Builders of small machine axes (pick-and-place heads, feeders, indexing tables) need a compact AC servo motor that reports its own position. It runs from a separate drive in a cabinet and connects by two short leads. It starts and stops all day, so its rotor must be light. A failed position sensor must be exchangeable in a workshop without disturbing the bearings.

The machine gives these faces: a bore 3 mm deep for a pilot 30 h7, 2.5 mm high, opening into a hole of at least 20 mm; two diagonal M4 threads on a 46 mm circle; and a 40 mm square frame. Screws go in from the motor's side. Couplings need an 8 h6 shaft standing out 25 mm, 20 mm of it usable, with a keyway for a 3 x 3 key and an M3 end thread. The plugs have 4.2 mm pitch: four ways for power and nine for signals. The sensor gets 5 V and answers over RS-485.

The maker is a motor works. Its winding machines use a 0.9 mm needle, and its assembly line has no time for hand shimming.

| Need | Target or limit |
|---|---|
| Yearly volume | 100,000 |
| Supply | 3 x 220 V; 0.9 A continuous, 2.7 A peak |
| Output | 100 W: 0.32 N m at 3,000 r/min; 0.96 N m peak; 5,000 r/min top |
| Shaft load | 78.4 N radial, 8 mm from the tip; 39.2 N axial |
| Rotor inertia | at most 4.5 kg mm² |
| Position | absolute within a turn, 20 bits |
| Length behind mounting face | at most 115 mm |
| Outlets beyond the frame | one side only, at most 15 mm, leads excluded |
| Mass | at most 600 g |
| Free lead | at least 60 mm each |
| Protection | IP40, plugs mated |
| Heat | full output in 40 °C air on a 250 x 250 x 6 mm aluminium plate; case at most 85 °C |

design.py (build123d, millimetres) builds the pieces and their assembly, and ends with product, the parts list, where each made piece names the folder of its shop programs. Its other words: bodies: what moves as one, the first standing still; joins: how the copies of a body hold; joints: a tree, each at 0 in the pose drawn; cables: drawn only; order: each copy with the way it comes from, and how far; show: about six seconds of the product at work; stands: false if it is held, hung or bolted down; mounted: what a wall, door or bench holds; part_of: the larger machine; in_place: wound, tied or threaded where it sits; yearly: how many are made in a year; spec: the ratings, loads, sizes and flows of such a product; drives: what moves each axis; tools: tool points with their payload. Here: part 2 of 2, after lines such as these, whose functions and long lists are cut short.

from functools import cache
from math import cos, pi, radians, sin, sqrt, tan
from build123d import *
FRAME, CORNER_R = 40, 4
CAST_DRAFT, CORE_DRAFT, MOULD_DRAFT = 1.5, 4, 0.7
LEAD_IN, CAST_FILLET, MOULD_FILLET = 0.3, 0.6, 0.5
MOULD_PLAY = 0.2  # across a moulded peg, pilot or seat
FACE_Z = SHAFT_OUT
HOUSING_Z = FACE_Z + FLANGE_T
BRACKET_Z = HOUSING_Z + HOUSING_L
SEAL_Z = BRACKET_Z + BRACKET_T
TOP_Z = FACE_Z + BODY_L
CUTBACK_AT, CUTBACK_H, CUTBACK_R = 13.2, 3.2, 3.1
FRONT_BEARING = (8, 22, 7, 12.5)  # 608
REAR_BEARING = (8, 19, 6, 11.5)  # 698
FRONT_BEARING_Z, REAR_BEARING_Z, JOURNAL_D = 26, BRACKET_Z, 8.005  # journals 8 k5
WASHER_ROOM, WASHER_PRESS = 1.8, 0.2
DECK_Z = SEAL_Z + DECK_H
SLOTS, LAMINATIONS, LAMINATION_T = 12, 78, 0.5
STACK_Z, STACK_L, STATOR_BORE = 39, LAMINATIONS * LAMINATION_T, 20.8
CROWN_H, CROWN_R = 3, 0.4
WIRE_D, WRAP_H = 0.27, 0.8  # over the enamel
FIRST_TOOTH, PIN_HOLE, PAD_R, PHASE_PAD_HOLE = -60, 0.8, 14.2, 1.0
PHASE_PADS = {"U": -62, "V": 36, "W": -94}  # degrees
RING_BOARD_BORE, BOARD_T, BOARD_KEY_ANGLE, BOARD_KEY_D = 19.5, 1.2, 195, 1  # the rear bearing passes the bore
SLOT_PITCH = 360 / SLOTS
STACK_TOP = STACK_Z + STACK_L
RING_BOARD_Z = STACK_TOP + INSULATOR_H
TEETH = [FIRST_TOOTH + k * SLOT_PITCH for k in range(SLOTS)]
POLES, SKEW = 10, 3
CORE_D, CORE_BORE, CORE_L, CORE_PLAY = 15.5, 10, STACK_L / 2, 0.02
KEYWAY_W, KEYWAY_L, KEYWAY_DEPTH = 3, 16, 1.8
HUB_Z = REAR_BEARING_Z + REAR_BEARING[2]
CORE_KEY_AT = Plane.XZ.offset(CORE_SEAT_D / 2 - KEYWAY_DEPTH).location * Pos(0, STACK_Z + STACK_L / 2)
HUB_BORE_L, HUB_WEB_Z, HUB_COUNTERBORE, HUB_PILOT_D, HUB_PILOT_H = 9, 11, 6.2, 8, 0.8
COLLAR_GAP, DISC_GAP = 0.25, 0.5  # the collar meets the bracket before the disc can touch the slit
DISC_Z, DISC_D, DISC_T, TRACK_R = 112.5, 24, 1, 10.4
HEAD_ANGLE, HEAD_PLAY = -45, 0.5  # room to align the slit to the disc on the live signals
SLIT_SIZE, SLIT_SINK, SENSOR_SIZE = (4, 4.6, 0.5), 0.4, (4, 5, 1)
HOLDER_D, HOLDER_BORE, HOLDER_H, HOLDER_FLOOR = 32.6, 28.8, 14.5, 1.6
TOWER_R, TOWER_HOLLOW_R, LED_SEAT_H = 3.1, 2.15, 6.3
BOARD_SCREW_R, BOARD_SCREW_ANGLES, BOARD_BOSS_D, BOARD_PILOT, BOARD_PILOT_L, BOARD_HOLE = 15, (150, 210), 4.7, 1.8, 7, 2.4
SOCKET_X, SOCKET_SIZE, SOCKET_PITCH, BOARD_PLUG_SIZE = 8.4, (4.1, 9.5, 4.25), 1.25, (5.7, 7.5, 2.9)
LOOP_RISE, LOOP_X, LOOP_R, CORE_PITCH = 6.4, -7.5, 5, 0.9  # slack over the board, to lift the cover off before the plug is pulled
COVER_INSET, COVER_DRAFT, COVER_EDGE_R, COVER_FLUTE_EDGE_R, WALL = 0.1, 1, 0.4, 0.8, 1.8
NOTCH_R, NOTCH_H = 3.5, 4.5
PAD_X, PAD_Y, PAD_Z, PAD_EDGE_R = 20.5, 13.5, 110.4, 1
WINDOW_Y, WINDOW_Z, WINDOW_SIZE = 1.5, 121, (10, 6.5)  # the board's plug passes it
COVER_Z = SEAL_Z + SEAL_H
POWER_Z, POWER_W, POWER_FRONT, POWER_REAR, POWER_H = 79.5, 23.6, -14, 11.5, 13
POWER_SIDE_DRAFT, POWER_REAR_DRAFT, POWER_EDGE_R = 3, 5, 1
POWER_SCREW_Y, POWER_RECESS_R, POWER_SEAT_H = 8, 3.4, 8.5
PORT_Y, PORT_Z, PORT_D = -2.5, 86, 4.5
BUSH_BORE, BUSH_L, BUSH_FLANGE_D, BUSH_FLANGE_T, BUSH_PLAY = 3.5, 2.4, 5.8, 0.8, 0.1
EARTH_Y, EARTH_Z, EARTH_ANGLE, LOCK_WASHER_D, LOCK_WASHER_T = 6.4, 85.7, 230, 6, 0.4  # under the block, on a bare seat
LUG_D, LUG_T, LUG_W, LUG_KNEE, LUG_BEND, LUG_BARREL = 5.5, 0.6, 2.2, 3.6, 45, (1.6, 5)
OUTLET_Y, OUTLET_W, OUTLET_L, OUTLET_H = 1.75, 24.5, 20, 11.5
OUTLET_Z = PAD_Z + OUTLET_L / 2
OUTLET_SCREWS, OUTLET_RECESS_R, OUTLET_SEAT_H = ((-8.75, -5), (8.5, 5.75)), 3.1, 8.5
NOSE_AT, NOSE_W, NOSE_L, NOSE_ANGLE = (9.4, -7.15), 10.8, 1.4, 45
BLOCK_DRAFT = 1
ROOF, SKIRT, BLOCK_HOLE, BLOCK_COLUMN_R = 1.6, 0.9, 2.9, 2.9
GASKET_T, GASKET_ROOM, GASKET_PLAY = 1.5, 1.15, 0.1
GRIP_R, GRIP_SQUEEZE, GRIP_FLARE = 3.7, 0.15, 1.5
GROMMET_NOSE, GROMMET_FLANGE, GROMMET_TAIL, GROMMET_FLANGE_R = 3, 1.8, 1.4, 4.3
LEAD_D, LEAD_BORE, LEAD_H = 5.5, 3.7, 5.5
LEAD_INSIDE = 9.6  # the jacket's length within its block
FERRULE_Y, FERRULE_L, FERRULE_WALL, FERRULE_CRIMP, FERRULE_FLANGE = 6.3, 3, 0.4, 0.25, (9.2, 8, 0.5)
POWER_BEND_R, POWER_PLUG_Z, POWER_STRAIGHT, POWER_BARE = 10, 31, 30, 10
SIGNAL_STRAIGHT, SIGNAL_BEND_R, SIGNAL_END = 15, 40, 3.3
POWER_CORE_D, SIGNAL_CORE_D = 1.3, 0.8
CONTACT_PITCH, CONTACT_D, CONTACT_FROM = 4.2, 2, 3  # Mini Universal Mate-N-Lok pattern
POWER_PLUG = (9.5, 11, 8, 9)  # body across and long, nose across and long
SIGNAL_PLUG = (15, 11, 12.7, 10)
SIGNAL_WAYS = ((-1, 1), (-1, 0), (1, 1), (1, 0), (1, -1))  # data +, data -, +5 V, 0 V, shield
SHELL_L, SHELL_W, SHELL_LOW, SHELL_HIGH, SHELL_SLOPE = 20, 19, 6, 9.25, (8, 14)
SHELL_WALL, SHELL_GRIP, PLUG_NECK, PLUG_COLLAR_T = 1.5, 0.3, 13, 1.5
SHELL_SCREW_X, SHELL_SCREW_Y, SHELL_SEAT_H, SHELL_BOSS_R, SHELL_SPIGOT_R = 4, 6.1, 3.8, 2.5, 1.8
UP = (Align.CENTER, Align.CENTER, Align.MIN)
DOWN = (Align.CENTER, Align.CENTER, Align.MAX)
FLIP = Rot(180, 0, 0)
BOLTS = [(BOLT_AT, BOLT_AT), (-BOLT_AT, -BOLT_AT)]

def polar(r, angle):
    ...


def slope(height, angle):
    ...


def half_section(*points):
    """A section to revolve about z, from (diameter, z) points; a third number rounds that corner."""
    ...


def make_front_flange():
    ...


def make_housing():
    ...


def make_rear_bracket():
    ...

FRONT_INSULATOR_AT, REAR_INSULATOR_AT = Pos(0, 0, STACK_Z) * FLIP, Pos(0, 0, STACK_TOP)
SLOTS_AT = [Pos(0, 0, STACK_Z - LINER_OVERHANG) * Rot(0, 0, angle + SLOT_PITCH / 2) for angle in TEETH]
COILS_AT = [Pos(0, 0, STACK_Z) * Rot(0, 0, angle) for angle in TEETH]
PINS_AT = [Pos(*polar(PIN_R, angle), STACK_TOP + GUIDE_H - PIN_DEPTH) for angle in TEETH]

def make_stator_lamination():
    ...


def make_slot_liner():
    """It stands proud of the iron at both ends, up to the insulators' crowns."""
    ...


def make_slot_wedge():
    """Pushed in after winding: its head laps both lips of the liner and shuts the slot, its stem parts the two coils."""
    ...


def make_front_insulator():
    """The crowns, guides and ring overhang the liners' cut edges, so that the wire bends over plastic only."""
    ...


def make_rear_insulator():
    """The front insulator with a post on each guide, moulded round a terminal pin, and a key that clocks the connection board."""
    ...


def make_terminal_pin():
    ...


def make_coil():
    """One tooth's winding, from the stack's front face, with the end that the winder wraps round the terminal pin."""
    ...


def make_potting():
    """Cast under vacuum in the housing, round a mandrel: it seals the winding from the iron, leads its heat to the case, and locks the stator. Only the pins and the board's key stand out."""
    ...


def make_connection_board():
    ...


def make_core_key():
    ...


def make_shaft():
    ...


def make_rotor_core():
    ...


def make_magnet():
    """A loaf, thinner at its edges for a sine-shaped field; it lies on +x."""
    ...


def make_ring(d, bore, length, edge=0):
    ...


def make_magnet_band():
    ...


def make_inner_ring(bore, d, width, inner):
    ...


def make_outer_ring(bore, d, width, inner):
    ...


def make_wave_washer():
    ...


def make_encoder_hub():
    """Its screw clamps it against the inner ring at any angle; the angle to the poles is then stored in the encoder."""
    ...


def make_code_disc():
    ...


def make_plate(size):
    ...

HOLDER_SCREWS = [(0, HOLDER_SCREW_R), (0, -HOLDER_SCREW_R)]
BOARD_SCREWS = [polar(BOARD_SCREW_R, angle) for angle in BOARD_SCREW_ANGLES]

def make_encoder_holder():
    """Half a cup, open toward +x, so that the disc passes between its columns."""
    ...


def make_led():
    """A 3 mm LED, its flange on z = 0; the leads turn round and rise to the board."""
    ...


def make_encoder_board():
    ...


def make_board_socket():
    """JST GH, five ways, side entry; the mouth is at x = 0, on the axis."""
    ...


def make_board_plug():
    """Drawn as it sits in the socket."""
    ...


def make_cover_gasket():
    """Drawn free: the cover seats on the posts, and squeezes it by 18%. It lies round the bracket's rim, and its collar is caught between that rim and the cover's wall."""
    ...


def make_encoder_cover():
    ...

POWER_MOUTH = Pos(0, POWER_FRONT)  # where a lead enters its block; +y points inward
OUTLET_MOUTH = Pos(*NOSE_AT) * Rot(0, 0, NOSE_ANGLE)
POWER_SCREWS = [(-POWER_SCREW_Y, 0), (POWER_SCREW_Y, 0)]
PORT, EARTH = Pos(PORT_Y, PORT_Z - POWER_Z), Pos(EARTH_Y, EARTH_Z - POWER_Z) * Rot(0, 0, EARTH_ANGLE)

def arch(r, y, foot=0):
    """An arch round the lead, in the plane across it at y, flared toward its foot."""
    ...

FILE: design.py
def grip_ribs(width):
    """The thick wall and the rib, between which the grommet's flange lies."""
    with BuildPart() as ribs:
        with BuildSketch():
            with Locations((0, GROMMET_NOSE - 0.1)):
                Rectangle(width, GROMMET_NOSE, align=(Align.CENTER, Align.MAX))
            with Locations((0, GROMMET_NOSE + GROMMET_FLANGE + 0.1)):
                Rectangle(FRAME, GROMMET_TAIL - 0.2, align=(Align.CENTER, Align.MIN))
        extrude(amount=POWER_H, taper=-MOULD_DRAFT)
    return ribs.part


def grip_slot():
    with BuildPart() as slot:
        extrude(arch(GRIP_R, -1), GROMMET_NOSE + GROMMET_FLANGE + GROMMET_TAIL + 1.5, dir=(0, 1, 0))
    return slot.part


def make_grommet():
    """Drawn free: the block's slot is a little smaller, and squeezes it onto the jacket."""
    length = GROMMET_NOSE + GROMMET_FLANGE + GROMMET_TAIL
    with BuildPart() as grommet:
        extrude(arch(GRIP_R + GRIP_SQUEEZE, 0.2, GASKET_ROOM), length - 0.2, dir=(0, 1, 0))
        extrude(arch(GROMMET_FLANGE_R, GROMMET_NOSE + 0.1, GASKET_ROOM), GROMMET_FLANGE - 0.2, dir=(0, 1, 0))
        with Locations((0, 0, LEAD_H)):
            Cylinder(LEAD_D / 2 - GRIP_SQUEEZE, 2 * length, rotation=(90, 0, 0), mode=Mode.SUBTRACT)
    return grommet.part


def power_outline(inset):
    with BuildSketch() as outline:
        with Locations((0, (POWER_FRONT + POWER_REAR) / 2)):
            RectangleRounded(POWER_W - 2 * inset, POWER_REAR - POWER_FRONT - 2 * inset, 0.8)
    return outline.sketch


def power_wedge(inset, height):
    with BuildPart() as wedge:
        with BuildSketch(Plane.XZ):
            Trapezoid(POWER_W - 2 * inset, height, 90 - POWER_SIDE_DRAFT, align=(Align.CENTER, Align.MIN))
        extrude(amount=FRAME, both=True)
        with BuildSketch(Plane.YZ):
            with Locations((POWER_FRONT + inset, 0)):
                Trapezoid(POWER_REAR - POWER_FRONT - 2 * inset, height, 90 - BLOCK_DRAFT, 90 - POWER_REAR_DRAFT, align=(Align.MIN, Align.MIN))
        extrude(amount=FRAME, both=True, mode=Mode.INTERSECT)
    return wedge.part


def power_recesses(r, z):
    """Round about each screw, and open to its side."""
    with BuildSketch(Plane.XY.offset(z)) as recesses:
        with GridLocations(2 * POWER_SCREW_Y + POWER_W, 0, 2, 1):
            SlotCenterToCenter(POWER_W, 2 * r)
    return recesses.sketch


def power_block_skin():
    with BuildPart() as skin:
        add(power_wedge(0, POWER_H))
        extrude(power_recesses(POWER_RECESS_R, POWER_SEAT_H), POWER_H, taper=-BLOCK_DRAFT, mode=Mode.SUBTRACT)
        sides = skin.faces().filter_by(lambda f: abs(f.normal_at().X) > 0.99 and abs(f.center().X) > POWER_SCREW_Y + 2)
        top = skin.faces().sort_by(Axis.Z)[-1]
        fillet([e for f in (top, *sides) for e in f.edges() if e.center().Z > 0.1 and e.center().Y > POWER_FRONT + 1], POWER_EDGE_R)
    return skin.part


def block_room(room_shape, rebate, screws, seat_h, around_screws, mouth, wall_w):
    """The inside of an outlet block: its room less the screw columns and ribs, with the gasket's rebate, the lead's slot and the screw holes."""
    with BuildPart() as room:
        add(room_shape)
        fillet([e for e in room.edges() if e.center().Z > 0.1], MOULD_FILLET)
        extrude(around_screws(BLOCK_COLUMN_R, 0), POWER_H, taper=-BLOCK_DRAFT, mode=Mode.SUBTRACT)
        extrude(around_screws(POWER_RECESS_R + 1.2, seat_h - ROOF), POWER_H, taper=-BLOCK_DRAFT, mode=Mode.SUBTRACT)
        with Locations(mouth):
            add(grip_ribs(wall_w), mode=Mode.SUBTRACT)
            add(grip_slot())
        extrude(rebate, GASKET_ROOM)
        with Locations(*screws):
            Cone(BLOCK_HOLE / 2 + slope(seat_h, MOULD_DRAFT), BLOCK_HOLE / 2, seat_h, align=UP)
    return room.part


def power_block_room():
    return block_room(power_wedge(WALL, POWER_H - ROOF), power_outline(SKIRT), POWER_SCREWS, POWER_SEAT_H, power_recesses, POWER_MOUTH, 11)


def make_power_block():
    with BuildPart() as block:
        add(power_block_skin())
        add(power_block_room(), mode=Mode.SUBTRACT)
    return block.part


def outlet_outline(inset, depth):
    """The encoder block's rectangle, its corner cut off at that depth behind the mouth."""
    with BuildSketch() as outline:
        Rectangle(OUTLET_W - 2 * inset, OUTLET_L - 2 * inset)
        with Locations(OUTLET_MOUTH * Pos(0, depth)):
            Rectangle(FRAME, FRAME, align=(Align.CENTER, Align.MAX), mode=Mode.SUBTRACT)
    return outline.sketch


def outlet_recesses(r, z):
    """Round about each screw, and open to its corner."""
    with BuildSketch(Plane.XY.offset(z)) as recesses:
        for (x, y), way in zip(OUTLET_SCREWS, (-1, 1)):
            with Locations((x + way * (OUTLET_L / 2 - r), y + way * (OUTLET_L / 2 - r))):
                RectangleRounded(OUTLET_L, OUTLET_L, r)
    return recesses.sketch


def encoder_block_skin():
    with BuildPart() as skin:
        with BuildSketch():
            add(outlet_outline(0, NOSE_L / 2))
            with Locations(OUTLET_MOUTH):
                Rectangle(NOSE_W, 2 * NOSE_L, align=(Align.CENTER, Align.MIN))
        extrude(amount=OUTLET_H, taper=MOULD_DRAFT)
        extrude(outlet_recesses(OUTLET_RECESS_R, OUTLET_SEAT_H), OUTLET_H, taper=-BLOCK_DRAFT, mode=Mode.SUBTRACT)
    return skin.part


def encoder_block_room():
    with BuildPart() as room:
        extrude(outlet_outline(WALL - 0.2, WALL), OUTLET_H - ROOF, taper=MOULD_DRAFT)
    return block_room(room.part, outlet_outline(SKIRT, NOSE_L), OUTLET_SCREWS, OUTLET_SEAT_H, outlet_recesses, OUTLET_MOUTH, FRAME)


def make_encoder_block():
    with BuildPart() as block:
        add(encoder_block_skin())
        add(encoder_block_room(), mode=Mode.SUBTRACT)
    return block.part


def block_gasket(outline, mouth, screws, window):
    """Drawn free, thicker than its rebate; a tongue runs under the grommet."""
    with BuildPart() as gasket:
        with BuildSketch():
            add(outline)
            with Locations(mouth):
                Rectangle(2 * GRIP_R + 0.2, GROMMET_NOSE, align=(Align.CENTER, Align.MIN))
            with Locations(*screws):
                Circle(2.5 / 2 + 0.05, mode=Mode.SUBTRACT)
            add(window, mode=Mode.SUBTRACT)
        extrude(amount=GASKET_T)
    return gasket.part


def make_power_gasket():
    with BuildSketch() as window:
        with Locations(PORT):
            Circle(BUSH_FLANGE_D / 2 + GASKET_PLAY)
        with Locations(EARTH):
            Circle(LOCK_WASHER_D / 2 + GASKET_PLAY)
            SlotOverall(LUG_KNEE + GASKET_T + LUG_W / 2, LUG_W + 4 * GASKET_PLAY, align=(Align.MIN, Align.CENTER))
    return block_gasket(power_outline(SKIRT + GASKET_PLAY), POWER_MOUTH, POWER_SCREWS, window.sketch)


def make_encoder_gasket():
    with BuildSketch() as window:
        with Locations((WINDOW_Y - OUTLET_Y, WINDOW_Z - OUTLET_Z)):
            RectangleRounded(*WINDOW_SIZE, 1.5)
    return block_gasket(outlet_outline(SKIRT + GASKET_PLAY, NOSE_L + GASKET_PLAY), OUTLET_MOUTH, OUTLET_SCREWS, window.sketch)


# ---------------------------------------------------------------- Leads and plugs

def jacket_path(straight, bend_r, end):
    """From within the block out along -y of its mouth, and round to +z."""
    with BuildLine(Plane.YZ) as path:
        FilletPolyline((LEAD_INSIDE, LEAD_H), (-straight - bend_r, LEAD_H), (-straight - bend_r, LEAD_H + bend_r + end), radius=bend_r)
    return path.wire()


POWER_RUN = (POWER_Z + POWER_FRONT - POWER_PLUG_Z - POWER_BEND_R, POWER_BEND_R, POWER_STRAIGHT)
SIGNAL_RUN = (SIGNAL_STRAIGHT, SIGNAL_BEND_R, SIGNAL_END + SHELL_SLOPE[0] - 1)


def make_jacket(straight, bend_r, end):
    with BuildPart() as jacket:
        with BuildSketch(Plane.XZ.offset(-LEAD_INSIDE)):
            with Locations((0, LEAD_H)):
                Circle(LEAD_D / 2)
                Circle(LEAD_BORE / 2, mode=Mode.SUBTRACT)
        sweep(path=jacket_path(straight, bend_r, end))
    return jacket.part


def make_ferrule():
    """Drawn as crimped into the jacket. Its flange lies behind the block's rib and on the gasket, and so takes the lead's pull and twist."""
    bore = LEAD_D - 2 * FERRULE_CRIMP
    with BuildPart() as ferrule:
        Box(*FERRULE_FLANGE, align=UP)
        fillet(ferrule.edges().filter_by(Axis.Z), 0.8)
        Cylinder(bore / 2 + FERRULE_WALL, FERRULE_L, align=UP)
        Cylinder(bore / 2, FERRULE_L, align=UP, mode=Mode.SUBTRACT)
    return ferrule.part


def make_plug(size, ways, for_shell):
    """A plug housing along +x from the rear of its body; latch and key lie on the -z side."""
    body, body_l, nose, nose_l = size
    along = (Align.MIN, Align.CENTER, Align.CENTER)
    rear = -SHELL_WALL - 0.2 - PLUG_COLLAR_T if for_shell else 0
    with BuildPart() as plug:
        Box(body_l + nose_l, nose, nose, align=along)
        chamfer(plug.edges().filter_by(Axis.X).group_by(Axis.Z)[0].sort_by(Axis.Y)[-1], 0.8)  # key
        Box(body_l, body, body, align=along)
        if for_shell:  # neck and collar
            with Locations((rear, 0, 0)):
                Box(-rear, PLUG_NECK, PLUG_NECK, align=along)
                Box(PLUG_COLLAR_T, body, body, align=along)
        else:  # finger rib
            with Locations((0, 0, body / 2)):
                Box(1, body, 1.6, align=along)
        with BuildSketch(Plane.XZ):  # latch
            with Locations((body_l, -body / 2)):
                Polygon((-8, -1.9), (5, -1.9), (6, -1.4), (4, -0.4), (4, -1), (-1, -1), (-1, 0), (-3, 0), (-3, -1), (-8, -1), align=None)
        extrude(amount=1.2, both=True)
        # Contact cavities: a web in the middle holds each contact
        for start, length, d in ((rear, body_l + nose_l - rear, CONTACT_D), (rear, CONTACT_FROM + 2 - rear, 3), (body_l, nose_l, 2.6)):
            with BuildSketch(Plane.YZ.offset(start)):
                with GridLocations(CONTACT_PITCH, CONTACT_PITCH, ways, ways):
                    Circle(d / 2)
            extrude(amount=length, mode=Mode.SUBTRACT)
    return plug.part


def make_contact():
    with BuildPart() as contact:
        revolve(half_section((0, 0), (CONTACT_D, 0), (CONTACT_D, 9), (1.4, 9.5), (1.4, 15.5), (0.6, 16.2), (0, 16.2)), Axis.Z)
    return contact.part


def shell_wedge(inset):
    low, high = SHELL_LOW - inset, SHELL_HIGH - inset
    with BuildPart() as wedge:
        with BuildSketch(Plane.XZ):
            Polygon((inset, 0), (SHELL_L - inset, 0), (SHELL_L - inset - slope(high, MOULD_DRAFT), high), (SHELL_SLOPE[1] + inset / 4, high),
                    (SHELL_SLOPE[0] + inset / 4, low), (inset + slope(low, MOULD_DRAFT), low), align=None)
        extrude(amount=SHELL_W, both=True)
        with BuildSketch(Plane.YZ):
            Trapezoid(SHELL_W - 2 * inset, SHELL_HIGH, 90 - MOULD_DRAFT, align=(Align.CENTER, Align.MIN))
        extrude(amount=SHELL_L, mode=Mode.INTERSECT)
    return wedge.part


SHELL_SCREWS = [(SHELL_SCREW_X, SHELL_SCREW_Y), (SHELL_SCREW_X, -SHELL_SCREW_Y)]


def shell_room(screw_side):
    """The inside of a half shell: two seats grip the jacket, and the front wall lies in the plug's neck."""
    with BuildPart() as room:
        add(shell_wedge(SHELL_WALL))
        fillet([e for e in room.edges() if e.center().Z > 0.1], MOULD_FILLET)
        with BuildSketch():
            boss_r = SHELL_BOSS_R + (0.6 if screw_side else 0)
            for x, y in SHELL_SCREWS:
                with Locations((x + boss_r - SHELL_L / 2, y + y / SHELL_SCREW_Y * (SHELL_L / 2 - boss_r))):
                    RectangleRounded(SHELL_L, SHELL_L, boss_r)
            with Locations((SHELL_SCREW_X + 1, 0)):
                Rectangle(1.2, 2 * SHELL_SCREW_Y)
        extrude(amount=SHELL_LOW, taper=-BLOCK_DRAFT, mode=Mode.SUBTRACT)
        Cylinder(LEAD_D / 2 - SHELL_GRIP, SHELL_SLOPE[0] * 2, rotation=(0, 90, 0))
        with BuildSketch(Plane.YZ.offset(SHELL_L)):
            Trapezoid(PLUG_NECK + 2 * MOULD_PLAY + 0.05, (PLUG_NECK + MOULD_PLAY) / 2, 90 - BLOCK_DRAFT, align=(Align.CENTER, Align.MIN))
        extrude(amount=-SHELL_WALL - 0.5)
        with Locations(*SHELL_SCREWS):
            if screw_side:
                Cone(BOARD_HOLE / 2 + 0.05, BOARD_HOLE / 2, SHELL_SEAT_H, align=UP)
                Cylinder(SHELL_SPIGOT_R + MOULD_PLAY / 2, 1, align=UP)
            else:
                Cone(BOARD_PILOT / 2, BOARD_PILOT / 2 - 0.05, SHELL_LOW - 1.1, align=UP)
    return room.part


def shell_skin(screw_side):
    with BuildPart() as skin:
        add(shell_wedge(0))
        if screw_side:
            with Locations(*[(x, y, SHELL_SEAT_H) for x, y in SHELL_SCREWS]):
                Cone(2.25, 2.35, SHELL_LOW - SHELL_SEAT_H, align=UP, mode=Mode.SUBTRACT)
    return skin.part


def make_shell_base():
    with BuildPart() as shell:
        add(shell_skin(True))
        add(shell_room(True), mode=Mode.SUBTRACT)
    return shell.part


def make_shell_lid():
    with BuildPart() as shell:
        add(shell_skin(False))
        add(shell_room(False), mode=Mode.SUBTRACT)
        # Spigots that locate it in the base
        with BuildSketch():
            with Locations(*SHELL_SCREWS):
                Circle(SHELL_SPIGOT_R)
                Circle(BOARD_PILOT / 2, mode=Mode.SUBTRACT)
        extrude(amount=-0.8)
    return shell.part


# ---------------------------------------------------------------- Standard parts

LUG_TONGUE = Pos(LUG_KNEE, 0) * Rot(0, -LUG_BEND, 0)


def make_earth_lug():
    """A ring terminal for M3, its barrel bent up toward +x."""
    start, end = LUG_BARREL
    with BuildPart() as lug:
        with BuildSketch():
            Circle(LUG_D / 2)
            Rectangle(LUG_KNEE, LUG_W - 0.4, align=(Align.MIN, Align.CENTER))
            Circle(1.6, mode=Mode.SUBTRACT)
        extrude(amount=LUG_T)
        with Locations(LUG_TONGUE):
            Box(start + 0.5, LUG_W - 0.4, LUG_T, align=(Align.MIN, Align.CENTER, Align.MIN))
            with Locations((start, 0, LUG_W / 2 - 0.1)):
                Cylinder(LUG_W / 2, end - start, rotation=(0, 90, 0), align=UP)
    return lug.part


def make_port_bush():
    """It lines the housing's wire port; the flange lies on z = 0."""
    d = PORT_D - BUSH_PLAY
    with BuildPart() as bush:
        revolve(half_section((BUSH_BORE, -BUSH_L), (d - LEAD_IN, -BUSH_L), (d, LEAD_IN - BUSH_L), (d, 0), (BUSH_FLANGE_D, 0), (BUSH_FLANGE_D, BUSH_FLANGE_T),
                             (BUSH_BORE, BUSH_FLANGE_T, 0.5)), Axis.Z)
    return bush.part


def make_cap_screw(d, length, head_d, key):
    with BuildPart() as screw:
        Cylinder(head_d / 2, d, align=UP)
        Cylinder(d / 2, length, align=DOWN)
        ends = screw.edges().filter_by(GeomType.CIRCLE).sort_by(Axis.Z)
        chamfer([ends[0], ends[-1]], d / 10)
        with BuildSketch(Plane.XY.offset(d)):
            RegularPolygon(key / 2, 6, major_radius=False)
        extrude(amount=-0.55 * d, mode=Mode.SUBTRACT)
    return screw.part


def make_pan_screw(d, length, head_d, head_h):
    point, tip = 0.12 * d, 0.76 * d
    with BuildPart() as screw:
        revolve(half_section((0, -length), (tip, -length), (d, point - length), (d, 0), (head_d, 0), (head_d, head_h), (0, head_h)), Axis.Z)
        fillet(screw.edges().sort_by(Axis.Z)[-1], 0.55 * head_h)
        with BuildSketch(Plane.XY.offset(head_h)):
            Rectangle(0.55 * head_d, 0.25 * d)
            Rectangle(0.25 * d, 0.55 * head_d)
        extrude(amount=-0.6 * head_h, mode=Mode.SUBTRACT)
    return screw.part


# ---------------------------------------------------------------- Places

POWER_BLOCK = Plane.YZ.location * Pos(0, POWER_Z, FRAME / 2)
ENCODER_BLOCK = Plane.YZ.location * Pos(OUTLET_Y, OUTLET_Z, PAD_X)
POWER_LEAD, SIGNAL_LEAD = POWER_BLOCK * POWER_MOUTH, ENCODER_BLOCK * OUTLET_MOUTH
POWER_PLUG_AT = Pos(FRAME / 2 + LEAD_H + POWER_BEND_R + POWER_STRAIGHT + POWER_BARE, 0, POWER_PLUG_Z)
SHELL_AT = Pos((SIGNAL_LEAD * Pos(0, -SIGNAL_STRAIGHT - SIGNAL_BEND_R, LEAD_H + SIGNAL_BEND_R + SIGNAL_END)).position) * Rot(NOSE_ANGLE, 0, 0)
SIGNAL_PLUG_AT = SHELL_AT * Pos(SHELL_L, 0, 0)
HEAD_AT = Pos(0, 0, DECK_Z) * Rot(0, 0, HEAD_ANGLE)
SOCKET_AT = HEAD_AT * Pos(SOCKET_X, 0, HOLDER_H + BOARD_T + SOCKET_SIZE[2] / 2)
LUG_AT = POWER_BLOCK * EARTH
POWER_WAYS = ((-0.5, -0.5), (0.5, -0.5), (-0.5, 0.5), (0.5, 0.5))  # U, V, W, earth


def contact_at(plug, way):
    return plug * Pos(CONTACT_FROM, way[0] * CONTACT_PITCH, way[1] * CONTACT_PITCH) * Rot(0, 90, 0)


if __name__ == "__main__":
    lamination, liner, coil, magnet, core = make_stator_lamination(), make_slot_liner(), make_coil(), make_magnet(), make_rotor_core()
    wedge, pin, grommet, ferrule, contact = make_slot_wedge(), make_terminal_pin(), make_grommet(), make_ferrule(), make_contact()
    through_bolt, cover_screw = make_cap_screw(3, 70, 5.5, 2.5), make_pan_screw(3, 25, 5.6, 2.4)
    power_screw, outlet_screw = make_pan_screw(2.5, 12, 5, 2.1), make_pan_screw(2.5, 14, 4.4, 1.7)
    holder_screw, small_screw = make_pan_screw(2, 20, 4, 1.6), make_pan_screw(2.2, 8, 3.9, 1.5)
    assembly = Compound(children=[
        Pos(0, 0, FACE_Z) * make_front_flange(),  # Front flange-1
        Pos(0, 0, HOUSING_Z) * make_housing(),  # Housing-1
        Pos(0, 0, BRACKET_Z) * make_rear_bracket(),  # Rear bracket-1
        *[Pos(x, y, FACE_Z + CUTBACK_H) * FLIP * through_bolt for x, y in BOLTS],  # Through bolt
        *[Pos(0, 0, STACK_Z + k * LAMINATION_T) * lamination for k in range(LAMINATIONS)],  # Stator lamination
        *[place * liner for place in SLOTS_AT],  # Slot liner
        *[place * wedge for place in SLOTS_AT],  # Slot wedge
        FRONT_INSULATOR_AT * make_front_insulator(),  # Front insulator-1
        REAR_INSULATOR_AT * make_rear_insulator(),  # Rear insulator-1
        *[place * pin for place in PINS_AT],  # Terminal pin
        *[place * coil for place in COILS_AT],  # Coil
        Location() * make_potting(),  # Potting-1
        Pos(0, 0, RING_BOARD_Z) * make_connection_board(),  # Connection board-1
        LUG_AT * make_earth_lug(),  # Earth lug-1
        LUG_AT * Pos(0, 0, LUG_T) * make_ring(LOCK_WASHER_D, 3.2, LOCK_WASHER_T),  # Lock washer-1
        LUG_AT * Pos(0, 0, LUG_T + LOCK_WASHER_T) * make_pan_screw(3, 4, 5.6, 2.4),  # Earth screw-1
        Location() * make_shaft(),  # Shaft-1
        CORE_KEY_AT * make_core_key(),  # Core key-1
        Pos(0, 0, STACK_Z) * core,  # Rotor core-1
        Pos(0, 0, STACK_TOP) * Rot(0, 180, 0) * core,  # Rotor core-2
        *[Pos(0, 0, STACK_Z + row * CORE_L + 0.1) * Rot(0, 0, (0.5 - row) * SKEW + (k + 0.5) * 360 / POLES) * magnet for row in range(2) for k in range(POLES)],  # Magnet
        Pos(0, 0, STACK_Z) * make_magnet_band(),  # Magnet band-1
        Pos(0, 0, FRONT_BEARING_Z) * make_inner_ring(*FRONT_BEARING),  # Front bearing inner ring-1
        Pos(0, 0, FRONT_BEARING_Z) * make_outer_ring(*FRONT_BEARING),  # Front bearing outer ring-1
        Pos(0, 0, REAR_BEARING_Z) * make_inner_ring(*REAR_BEARING),  # Rear bearing inner ring-1
        Pos(0, 0, REAR_BEARING_Z) * make_outer_ring(*REAR_BEARING),  # Rear bearing outer ring-1
        Pos(0, 0, FRONT_BEARING_Z - WASHER_ROOM) * make_wave_washer(),  # Wave washer-1
        Pos(0, 0, HUB_Z) * make_encoder_hub(),  # Encoder hub-1
        Pos(0, 0, HUB_Z + HUB_WEB_Z) * make_cap_screw(3, 8, 5.5, 2.5),  # Hub screw-1
        Pos(0, 0, DISC_Z) * make_code_disc(),  # Code disc-1
        HEAD_AT * make_encoder_holder(),  # Encoder holder-1
        *[HEAD_AT * Pos(x, y, HOLDER_H + BOARD_T) * holder_screw for x, y in HOLDER_SCREWS],  # Holder screw
        HEAD_AT * Pos(-TRACK_R, 0, LED_SEAT_H - 1) * make_led(),  # LED-1
        HEAD_AT * Pos(-TRACK_R, 0, DISC_Z - DECK_Z - DISC_GAP - SLIT_SIZE[2]) * make_plate(SLIT_SIZE),  # Fixed slit-1
        HEAD_AT * Pos(-TRACK_R, 0, HOLDER_H - SENSOR_SIZE[2]) * make_plate(SENSOR_SIZE),  # Photodiode array-1
        HEAD_AT * Pos(0, 0, HOLDER_H) * make_encoder_board(),  # Encoder board-1
        *[HEAD_AT * Pos(x, y, HOLDER_H + BOARD_T) * small_screw for x, y in BOARD_SCREWS],  # Board screw
        SOCKET_AT * make_board_socket(),  # Board socket-1
        SOCKET_AT * make_board_plug(),  # Board plug-1
        Pos(0, 0, SEAL_Z) * make_cover_gasket(),  # Cover gasket-1
        Pos(0, 0, COVER_Z) * make_encoder_cover(),  # Encoder cover-1
        *[Pos(x, y, TOP_Z - NOTCH_H) * cover_screw for x, y in BOLTS],  # Cover screw

        POWER_BLOCK * PORT * make_port_bush(),  # Port bush-1
        POWER_BLOCK * make_power_gasket(),  # Power gasket-1
        POWER_BLOCK * make_power_block(),  # Power block-1
        *[POWER_BLOCK * Pos(x, y, POWER_SEAT_H) * power_screw for x, y in POWER_SCREWS],  # Power block screw
        ENCODER_BLOCK * make_encoder_gasket(),  # Encoder gasket-1
        ENCODER_BLOCK * make_encoder_block(),  # Encoder block-1
        *[ENCODER_BLOCK * Pos(x, y, OUTLET_SEAT_H) * outlet_screw for x, y in OUTLET_SCREWS],  # Encoder block screw
        *[mouth * grommet for mouth in (POWER_LEAD, SIGNAL_LEAD)],  # Grommet
        *[mouth * Pos(0, FERRULE_Y, LEAD_H) * Rot(-90, 0, 0) * ferrule for mouth in (POWER_LEAD, SIGNAL_LEAD)],  # Crimp ferrule
        POWER_LEAD * make_jacket(*POWER_RUN),  # Power cable jacket-1
        SIGNAL_LEAD * make_jacket(*SIGNAL_RUN),  # Encoder cable jacket-1
        POWER_PLUG_AT * make_plug(POWER_PLUG, 2, False),  # Power plug-1
        *[contact_at(POWER_PLUG_AT, way) * contact for way in POWER_WAYS],  # Power contact
        SIGNAL_PLUG_AT * make_plug(SIGNAL_PLUG, 3, True),  # Encoder plug-1
        *[contact_at(SIGNAL_PLUG_AT, way) * contact for way in SIGNAL_WAYS],  # Encoder contact
        SHELL_AT * make_shell_lid(),  # Plug shell lid-1
        SHELL_AT * FLIP * make_shell_base(),  # Plug shell base-1
        *[SHELL_AT * FLIP * Pos(x, y, SHELL_SEAT_H) * small_screw for x, y in SHELL_SCREWS],  # Shell screw
    ])


# ---------------------------------------------------------------- Wiring

def on_frame(place, point, way):
    """A point of a cable and its direction there, from the coordinates of a place."""
    at = (place * Pos(point)).position
    return ["frame", [round(v, 3) for v in at], [round(v, 3) for v in ((place * Pos(Vector(point) + Vector(way))).position - at).normalized()]]


def through_jacket(mouth, run, dx, dz):
    """A core's way through its jacket, from the plug's end into the block."""
    straight, bend_r, end = run
    r = bend_r - dz
    bend = [((dx, -straight - polar(r, a)[0], LEAD_H + bend_r - polar(r, a)[1]), (0, polar(1, a)[1], -polar(1, a)[0])) for a in (0, 30, 60, 90)]
    return [on_frame(mouth, *point) for point in (((dx, -straight - r, LEAD_H + bend_r + end), (0, 0, -1)), *bend, ((dx, LEAD_INSIDE, LEAD_H + dz), (0, 1, 0)))]


def from_contact(plug, way, rear):
    return [on_frame(plug, (x, way[0] * CONTACT_PITCH, way[1] * CONTACT_PITCH), (-1, 0, 0)) for x in (CONTACT_FROM, rear)]


def round_bore(r, angle, z, turn, fall=0):
    """A point on a circle about the axis, heading round it."""
    return on_frame(Location(), (*polar(r, angle), z), (*polar(turn, angle + 90), -fall))


def power_core(way, colour, onward):
    dx, dz = (v * (POWER_CORE_D + 0.1) for v in way)
    return {"d": POWER_CORE_D, "finish": colour + " plastic", "through": [*from_contact(POWER_PLUG_AT, way, 0), *through_jacket(POWER_LEAD, POWER_RUN, dx, dz), *onward]}


def through_port(way, dx, dy):
    """A phase core turns down from its height in the block, and passes the port that far off its middle."""
    height = LEAD_H + way[1] * (POWER_CORE_D + 0.1)
    points = (((dx, dy - (height - BUSH_FLANGE_T), height), (0, 1, 0)), ((dx, dy, BUSH_FLANGE_T), (0, 0, -1)), ((dx, dy, 0.8 - BUSH_L), (0, 0, -1)))
    return [on_frame(POWER_BLOCK * PORT, *point) for point in points]


def signal_core(way, angle, pin, colour):
    """From a contact of the encoder plug through the cover's window, round the loop of slack and down to a pin of the board's plug."""
    plug_end, side, at_pin = BOARD_PLUG_SIZE[0] + 0.8 - SOCKET_SIZE[0], (pin - 3) * CORE_PITCH, (pin - 3) * SOCKET_PITCH
    window = [on_frame(Location(), (x, WINDOW_Y - side, WINDOW_Z + 1.2), (-1, 0, 0)) for x in (PAD_X + GASKET_T, PAD_X - 2 * WALL)]
    turn, r = LOOP_X - SOCKET_X, LOOP_R - side
    loop = [((-SOCKET_X, LOOP_R + r, LOOP_RISE), (-1, 0, 0)), *[((turn - polar(r, a)[1], LOOP_R + polar(r, a)[0], LOOP_RISE), (*polar(1, a + 180), 0)) for a in (0, 90, 180)],
            ((plug_end, at_pin, LOOP_RISE), (1, 0, 0)), ((plug_end + LOOP_RISE / 2, at_pin, LOOP_RISE / 2), (0, 0, -1)), ((plug_end, at_pin, 0), (-1, 0, 0))]
    points = [*from_contact(SIGNAL_PLUG_AT, way, -SHELL_WALL - PLUG_COLLAR_T - 0.4), *through_jacket(SIGNAL_LEAD, SIGNAL_RUN, *polar(0.9, angle)), *window,
              *[on_frame(SOCKET_AT, *point) for point in loop]]
    return {"d": SIGNAL_CORE_D, "finish": colour + " plastic", "through": points}


def coil_link(angle):
    """The wire runs on unbroken from one coil of a pair to the next, over the end of the wedge."""
    z = STACK_Z - CROWN_H - 0.6
    return {"d": WIRE_D, "finish": "copper", "through": [round_bore(PAD_R, angle + 10, z, 1, 0.3), round_bore(PAD_R, angle + SLOT_PITCH - 10, z, 1, -0.3)]}


def copies(name, first, last=None):
    return [f"{name}-{k}" for k in (range(first, last + 1) if last else range(1, first + 1))]


def put(names, way=(0, 0, 1), travel=30):
    return {"put": [names] if isinstance(names, str) else names, "from": list(way), "travel": travel}


def made(folder, material, finish, **more):
    return {"folder": folder, "material": material, "finish": finish, **more}


def bought(name, material, finish, grams, **more):
    return {"bought": name, "material": material, "finish": finish, "grams": grams, **more}


def plastics_screw(d, length, pitch, grams):
    thread = {"male": True, "d": d, "pitch": -pitch, "from": [0, 0, 0], "to": [0, 0, -length]}
    return bought(f"thread-forming screw for plastics {d} x {length}, pan head, flat end", "steel", "zinc steel", grams, threads=[thread])


def female(d, pitch, start, end):
    return {"male": False, "d": d, "pitch": pitch, "from": list(start), "to": list(end)}


GREY, GREY_PAINT, GREY_RUBBER, HOUSING_PLASTIC = "#83837a plastic", "#83837a paint", "#77776f rubber", "PBT-GF30 V0"
STACK, LINERS, COILS, MAGNETS = copies("Stator lamination", LAMINATIONS), copies("Slot liner", SLOTS), copies("Coil", SLOTS), copies("Magnet", 2 * POLES)
WEDGES, PINS = copies("Slot wedge", SLOTS), copies("Terminal pin", SLOTS)
POWER_CONTACTS, SIGNAL_CONTACTS = copies("Power contact", len(POWER_WAYS)), copies("Encoder contact", len(SIGNAL_WAYS))
FRONT_RINGS = ["Front bearing inner ring-1", "Front bearing outer ring-1"]
REAR_RINGS = ["Rear bearing inner ring-1", "Rear bearing outer ring-1"]
POWER_PLUG_NAME = "power plug, 4 ways at 4.2 pitch, 600 V 9 A, with crimp contacts"
SIGNAL_PLUG_NAME = "encoder plug, 9 ways at 4.2 pitch, with 5 crimp contacts"
FRONT, OUT = (0, 0, -1), (1, 0, 0)
HEAD_BACK, HEAD_FRONT = (*polar(-1, HEAD_ANGLE), 0), (*polar(1, HEAD_ANGLE), 0)
POWER_IN, SIGNAL_IN = (0, 0, 1), (0, *polar(1, 90 + NOSE_ANGLE))
SHELL_UP, SHELL_DOWN = SIGNAL_IN, tuple(-v for v in SIGNAL_IN)
PAD_Z_TOP = RING_BOARD_Z + BOARD_T
LOW_CORE, HIGH_CORE = -0.4, 0.8  # the phase cores lie in the port as a triangle

product = {
    "name": "100 W AC servo motor, 40 mm frame",
    "yearly": 100000,
    "pieces": {
        "Front flange": made("front_flange", "aluminium A380", GREY_PAINT),
        "Housing": made("housing", "aluminium 6063-T6", GREY_PAINT,
                        threads=[*[female(2.5, 0.45, (FRAME / 2, y, POWER_Z - HOUSING_Z), (FRAME / 2 - 4, y, POWER_Z - HOUSING_Z)) for y, _ in POWER_SCREWS],
                                 female(3, 0.5, (FRAME / 2, EARTH_Y, EARTH_Z - HOUSING_Z), (FRAME / 2 - 3, EARTH_Y, EARTH_Z - HOUSING_Z))]),
        "Rear bracket": made("rear_bracket", "aluminium A380", GREY_PAINT),
        "Stator lamination": made("stator_lamination", "electrical steel M400-50A", "steel"),
        "Front insulator": made("front_insulator", HOUSING_PLASTIC, "black plastic"),
        "Rear insulator": made("rear_insulator", HOUSING_PLASTIC, "black plastic"),
        "Connection board": made("connection_board", "FR4", "green plastic"),
        "Shaft": made("shaft", "steel C45", "steel"),
        "Rotor core": made("rotor_core", "sintered steel", "steel"),
        "Encoder hub": made("encoder_hub", "aluminium 6061-T6", "aluminium"),
        "Encoder holder": made("encoder_holder", "PPS-GF40", "black plastic"),
        "Encoder board": made("encoder_board", "FR4", "green plastic"),
        "Encoder cover": made("encoder_cover", HOUSING_PLASTIC, GREY),
        "Cover gasket": made("cover_gasket", "rubber NBR", GREY_RUBBER),
        "Power block": made("power_block", HOUSING_PLASTIC, GREY),
        "Power gasket": made("power_gasket", "rubber NBR", GREY_RUBBER),
        "Encoder block": made("encoder_block", HOUSING_PLASTIC, GREY),
        "Encoder gasket": made("encoder_gasket", "rubber NBR", GREY_RUBBER),
        "Grommet": made("grommet", "rubber NBR", GREY_RUBBER),
        "Plug shell lid": made("plug_shell_lid", "PA6-GF30", GREY),
        "Plug shell base": made("plug_shell_base", "PA6-GF30", GREY),
        "Slot liner": bought("aramid slot paper 0.18, class H", "aramid paper", "#e8dcb5 plastic", 0.12, flexible=True),
        "Slot wedge": bought("aramid slot paper 0.25, class H, folded to a T", "aramid paper", "#e8dcb5 plastic", 0.14, flexible=True),
        "Terminal pin": bought("terminal pin 0.5 x 5, tinned", "brass C260", "tin", 0.008),
        "Potting": bought("filled epoxy potting resin, class F, 1 W/m K", "epoxy resin", "#4a3426 plastic", 10.8),
        "Coil": bought("self-fluxing enamelled copper wire 0.236, grade 2, class F: coil of 70 turns, 230 V 0.9 A", "copper", "copper", 2.8),  # the wire is bought, the coil wound here
        "Magnet": bought("NdFeB arc magnet N48SH, 19.3 x 5.1 x 2.2, nickel plated", "neodymium", "nickel", 1.37),
        "Magnet band": bought("aramid roving with epoxy", "aramid", "#c9a73c plastic", 0.53, flexible=True),  # limp only until its epoxy has cured
        "Core key": bought("parallel key DIN 6885 A 3 x 3 x 28", "steel C45", "steel", 1.9),
        "Front bearing inner ring": {"bought": "BEARING 608", "grams": 3},
        "Front bearing outer ring": {"bought": "BEARING 608", "grams": 9},
        "Rear bearing inner ring": {"bought": "BEARING 698", "grams": 2},
        "Rear bearing outer ring": {"bought": "BEARING 698", "grams": 5.3},
        "Wave washer": bought("wave spring washer 15.9 x 21.5 x 0.3, free height 2.8, bearing preload 50 N at 1.8", "spring steel", "blackened steel", 0.4, flexible=True),
        "Code disc": bought("glass code disc 24 x 8.2 x 1, chrome: 512 lines, an index mark, a 9-bit pseudo-random absolute track and a centring ring", "glass", "clear", 1),
        "Fixed slit": bought("glass reticle 4 x 4.6 x 0.5, edges ground true to its pattern", "glass", "clear", 0.03),
        "LED": bought("infrared LED 3 mm, point source with collimating lens, 850 nm, 1.5 V 50 mA, leads formed", "epoxy", "clear", 0.15),
        "Photodiode array": bought("photodiode array sensor with amplifiers for sine, cosine, index and absolute code, and a light regulator, 3.3 V 10 mA", "epoxy", "black plastic", 0.05),
        "Board socket": bought("JST GH socket SM05B-GHS-TB, 5 ways, 50 V 1 A", "PA6", "#e9e4d4 plastic", 0.2),
        "Board plug": bought("JST GH plug GHR-05V-S with contacts, 5 ways, 50 V 1 A", "PA6", "#e9e4d4 plastic", 0.15),
        "Earth lug": bought("earth ring terminal M3, 0.5 mm2, bent 45 degrees", "copper", "tin", 0.25),
        "Lock washer": bought("serrated lock washer DIN 6798 A 3.2", "spring steel", "zinc steel", 0.06),
        "Port bush": bought("nylon cable bush for a 4.5 hole", "PA6", "black plastic", 0.03),
        "Crimp ferrule": bought("flanged crimp ferrule for cable of 5.5", "brass C260", "tin", 0.4),
        "Power cable jacket": bought("motor cable 4 x 0.34 mm2, 600 V, cores in FEP for 200 C, jacket 5.5 of PVC for 105 C", "PVC", GREY, 4, flexible=True),
        "Encoder cable jacket": bought("shielded encoder cable 2 x 2 x 0.14 mm2 with drain, 105 C, PVC jacket 5.5", "PVC", GREY, 4, flexible=True),
        "Power plug": bought(POWER_PLUG_NAME, "PA6", GREY, 1.4),
        "Power contact": bought(POWER_PLUG_NAME, "brass C260", "tin", 0.15),
        "Encoder plug": bought(SIGNAL_PLUG_NAME, "PA6", GREY, 3.8),
        "Encoder contact": bought(SIGNAL_PLUG_NAME, "brass C260", "tin", 0.15),
        "Through bolt": {"bought": "ISO4762 M3x70"},
        "Earth screw": {"bought": "ISO7045 M3x4"},
        "Hub screw": {"bought": "ISO4762 M3x8"},
        "Holder screw": {"bought": "ISO7045 M2x20"},
        "Board screw": plastics_screw(2.2, 8, 0.98, 0.28),
        "Cover screw": {"bought": "ISO7045 M3x25"},
        "Power block screw": {"bought": "ISO7045 M2.5x12"},
        "Encoder block screw": plastics_screw(2.5, 14, 1.12, 0.52),
        "Shell screw": plastics_screw(2.2, 8, 0.98, 0.28),
    },
    "bodies": {
        "frame": ["Front flange-1", "Housing-1", "Rear bracket-1"],
        "rotor": ["Shaft-1", "Core key-1", *copies("Rotor core", 2), *MAGNETS, "Magnet band-1", FRONT_RINGS[0], REAR_RINGS[0], "Encoder hub-1", "Hub screw-1", "Code disc-1"],
    },
    "joins": [
        ["Front flange-1", "Housing-1", "glue"], ["Rear bracket-1", "Housing-1", "glue"],  # anaerobic flange sealant, which leaves the faces metal to metal
        *[[a, b, "glue"] for a, b in zip(STACK, STACK[1:])],  # self-bonding varnish, baked in the stack
        *[[lamination, "Housing-1", "press"] for lamination in STACK[1:]],  # shrunk into the heated housing
        *[["Rear insulator-1", pin, "overmould"] for pin in PINS],
        *[[coil, "Front insulator-1", "tie"] for coil in COILS],
        *[[coil, pin, "solder"] for coil, pin in zip(COILS, PINS)],
        *[["Potting-1", part, "glue"] for part in ("Housing-1", STACK[0], STACK[-1], "Front insulator-1", "Rear insulator-1", *COILS, *WEDGES)],
        *[[pin, "Connection board-1", "solder"] for pin in PINS],
        *[[core, "Shaft-1", "glue"] for core in copies("Rotor core", 2)],  # the key carries the torque
        *[[magnet, f"Rotor core-{k // POLES + 1}", "glue"] for k, magnet in enumerate(MAGNETS)],
        *[["Magnet band-1", magnet, "tie"] for magnet in MAGNETS],
        [FRONT_RINGS[0], "Shaft-1", "press"], [REAR_RINGS[0], "Shaft-1", "press"], [REAR_RINGS[1], "Rear bracket-1", "glue"],
        ["Code disc-1", "Encoder hub-1", "glue"], ["Fixed slit-1", "Encoder holder-1", "glue"], ["LED-1", "Encoder holder-1", "glue"],
        *[[part, "Encoder board-1", "solder"] for part in ("LED-1", "Photodiode array-1", "Board socket-1")],
        ["Board plug-1", "Board socket-1", "snap"],
        ["Port bush-1", "Housing-1", "glue"],
        ["Crimp ferrule-1", "Power cable jacket-1", "crimp"], ["Crimp ferrule-2", "Encoder cable jacket-1", "crimp"],
        ["Grommet-1", "Power cable jacket-1", "clamp"], ["Grommet-2", "Encoder cable jacket-1", "clamp"],  # squeezed by the blocks' screws
        ["Plug shell lid-1", "Encoder cable jacket-1", "clamp"], ["Plug shell base-1", "Encoder cable jacket-1", "clamp"],
    ],
    "joints": [{"name": "shaft", "type": "hinge", "on": "frame", "moves": "rotor", "at": [0, 0, FACE_Z], "axis": [0, 0, 1]}],
    "drives": [{"joint": "shaft", "by": ["Coil-1", "Magnet-1"], "rated": 0.32, "peak": 0.96, "speed": 5000 * 6, "brake": False}],
    "tools": [{"on": "Shaft-1", "at": [0, 0, 0], "payload_kg": 4}],
    # Supply. The drive, with its fuses, overload protection, contactor and stop button, is in a cabinet of its own; the cables end at the two plugs.
    #   Motor rail: the drive's inverter, 3 x 220 V, 0.9 A rated and 2.7 A peak. Power plug (9 A), cores U red, V white, W black of 0.34 mm2,
    #     connection board, twelve coils in star. The stop button cuts this rail in the drive.
    #   Earth: power plug, green core, ring lug and its own screw with a serrated washer on the housing, under the power block.
    #   Encoder rail: the drive, 5 V, 0.1 A. Encoder plug, brown (+) and blue (0 V) cores, board plug, encoder board and its 3.3 V regulator.
    #   LED: from 5 V through a transistor; 30 mA at most.
    #   Position and temperature: RS-485 on the yellow and orange cores, clamped to 0 V by a TVS array at the board's socket; the fifth core is the shield's drain.
    #   There is no brake and no fan.
    "cables": [
        power_core(POWER_WAYS[0], "red", [*through_port(POWER_WAYS[0], -0.7, LOW_CORE), round_bore(15.4, -34, PORT_Z + LOW_CORE, -1), round_bore(PAD_R, PHASE_PADS["U"], PAD_Z_TOP, -1, 0.6)]),
        power_core(POWER_WAYS[1], "white", [*through_port(POWER_WAYS[1], 0.7, LOW_CORE), round_bore(14, 11, PORT_Z + LOW_CORE, 1), round_bore(PAD_R, PHASE_PADS["V"], PAD_Z_TOP, 1, 0.6)]),
        power_core(POWER_WAYS[2], "black", [*through_port(POWER_WAYS[2], 0, HIGH_CORE), round_bore(15, -34, PORT_Z + HIGH_CORE + 0.2, -1), round_bore(PAD_R, -62, PORT_Z + HIGH_CORE + 0.2, -1),
                                            round_bore(PAD_R, PHASE_PADS["W"], PAD_Z_TOP, -1, 1)]),
        power_core(POWER_WAYS[3], "green", [on_frame(LUG_AT * LUG_TONGUE, (LUG_BARREL[1], 0, LUG_W / 2 - 0.1), (-1, 0, 0))]),
        signal_core(SIGNAL_WAYS[0], 130, 2, "yellow"),
        signal_core(SIGNAL_WAYS[1], 202, 1, "orange"),
        signal_core(SIGNAL_WAYS[2], 58, 4, "brown"),
        signal_core(SIGNAL_WAYS[3], 346, 5, "blue"),
        signal_core(SIGNAL_WAYS[4], 274, 3, "grey"),
        *[coil_link(angle) for angle in TEETH[::2]],
    ],
    "order": [
        {"group": "rear insulator", "steps": [{"put": ["Rear insulator-1"]}, put(PINS, travel=5)]},  # they come from the mould as one
        {"group": "stator", "steps": [
            {"put": STACK[:1]}, *[put(lamination, travel=5) for lamination in STACK[1:]],
            put(LINERS, travel=46), put("Front insulator-1", FRONT, 10), put("@rear insulator", travel=10),
            # The needle winds each pair of coils from pin to pin; the wraps are soldered, and the wedges pushed in.
            {"put": COILS, "in_place": "wound"}, put(WEDGES, travel=51)]},
        {"group": "rotor", "steps": [
            {"put": ["Shaft-1"]}, put("Core key-1", (0, -1, 0), 10), put("Rotor core-1", travel=70), put(MAGNETS[:POLES], travel=70), put("Rotor core-2", travel=55), put(MAGNETS[POLES:], travel=55),
            {"put": ["Magnet band-1"], "in_place": "wound"}, put(FRONT_RINGS, FRONT, 40), put(REAR_RINGS, travel=25)]},
        {"group": "board", "steps": [{"put": ["Encoder board-1"]}, put("Photodiode array-1", FRONT, 10), put("Board socket-1", travel=10)]},
        # The read head is soldered, washed and tested away from the disc.
        {"group": "read head", "steps": [
            {"put": ["Encoder holder-1"]}, put("LED-1", FRONT, 30), put("Fixed slit-1", travel=10), put("@board", travel=10), put(copies("Board screw", 2), travel=15)]},
        # Ferrules, earth lug and board plug are crimped on the loose leads.
        {"group": "power lead", "steps": [{"put": ["Power cable jacket-1"]}, put("Grommet-1", POWER_IN, 12), put("Crimp ferrule-1", POWER_IN, 6)]},
        {"group": "encoder lead", "steps": [{"put": ["Encoder cable jacket-1"]}, put("Grommet-2", SIGNAL_IN, 12), put("Crimp ferrule-2", SIGNAL_IN, 6)]},
        # The board plug is passed through gasket and window, and hangs out of the open cover on its slack.
        {"group": "cover", "steps": [
            {"put": ["Encoder cover-1"]}, put("Encoder gasket-1", OUT, 10), put("@encoder lead", OUT, 15), put("Encoder block-1", OUT, 15),
            put(copies("Encoder block screw", 2), OUT, 20)]},
        {"put": ["Housing-1"]},
        put("@stator", travel=66), {"put": ["Potting-1"], "in_place": "poured"}, put("Connection board-1", travel=15), put("Port bush-1", OUT, 10),
        # The earth lug is screwed on from outside, and the phase cores are soldered while the rear is open.
        put("Power gasket-1", OUT, 10), put("@power lead", OUT, 15), put("Earth lug-1", OUT, 10), put("Lock washer-1", OUT, 10), put("Earth screw-1", OUT, 10),
        put("Power block-1", OUT, 20), put(copies("Power block screw", 2), OUT, 20),
        put("Rear bracket-1", travel=15), put("@rotor", FRONT, 86),
        put("Wave washer-1", FRONT, 30), put("Front flange-1", FRONT, 40), put(copies("Through bolt", 2), FRONT, 80),
        put("Cover gasket-1"), put("Encoder hub-1"), put("Hub screw-1", travel=20),
        # The disc is laid in UV adhesive, nudged under a camera until its ring runs true on the turning shaft, and cured.
        put("Code disc-1", travel=10),
        # The head is shifted on its loose screws until sine and cosine draw a circle, and is then clamped; the poles' angle is stored.
        put("@read head", HEAD_BACK, 35), put(copies("Holder screw", 2)),
        put("Board plug-1", HEAD_FRONT, 10), put("@cover", travel=40), put(copies("Cover screw", 2), travel=35),
        put(["Power plug-1", *POWER_CONTACTS], OUT, 25),
        put("Plug shell base-1", SHELL_DOWN, 15), put(["Encoder plug-1", *SIGNAL_CONTACTS], SHELL_UP, 20), put("Plug shell lid-1", SHELL_UP, 15),
        put(copies("Shell screw", 2), SHELL_DOWN, 15),
    ],
    "show": [{"move": {"shaft": 90}, "seconds": 0.7}, {"move": {"shaft": 180}, "seconds": 0.7}, {"move": {"shaft": 360}, "seconds": 0.9},
             {"move": {"shaft": 1440}, "seconds": 2, "steady": True}, {"move": {"shaft": 0}, "seconds": 2}],
    "stands": False,
    "mounted": ["Front flange-1"],
    "part_of": "machine axis",
    "spec": {
        "grams": 540, "volts": 220, "watts": 100, "ip": 40,  # the mass is that with leads of 300; the case is sealed, but IP65 needs the optional shaft seal and waterproof plugs
        "mates": [["Front flange-1", "PCD 46"]],
        "loads": [{"on": "Shaft-1", "newtons": 78.4, "way": [1, 0, 0], "at": [0, 0, KEYWAY_L / 2]}, {"on": "Shaft-1", "newtons": 39.2, "way": [0, 0, -1], "at": [0, 0, 0]},
                  {"joint": "shaft", "newton_metres": 0.96}],
    },
}
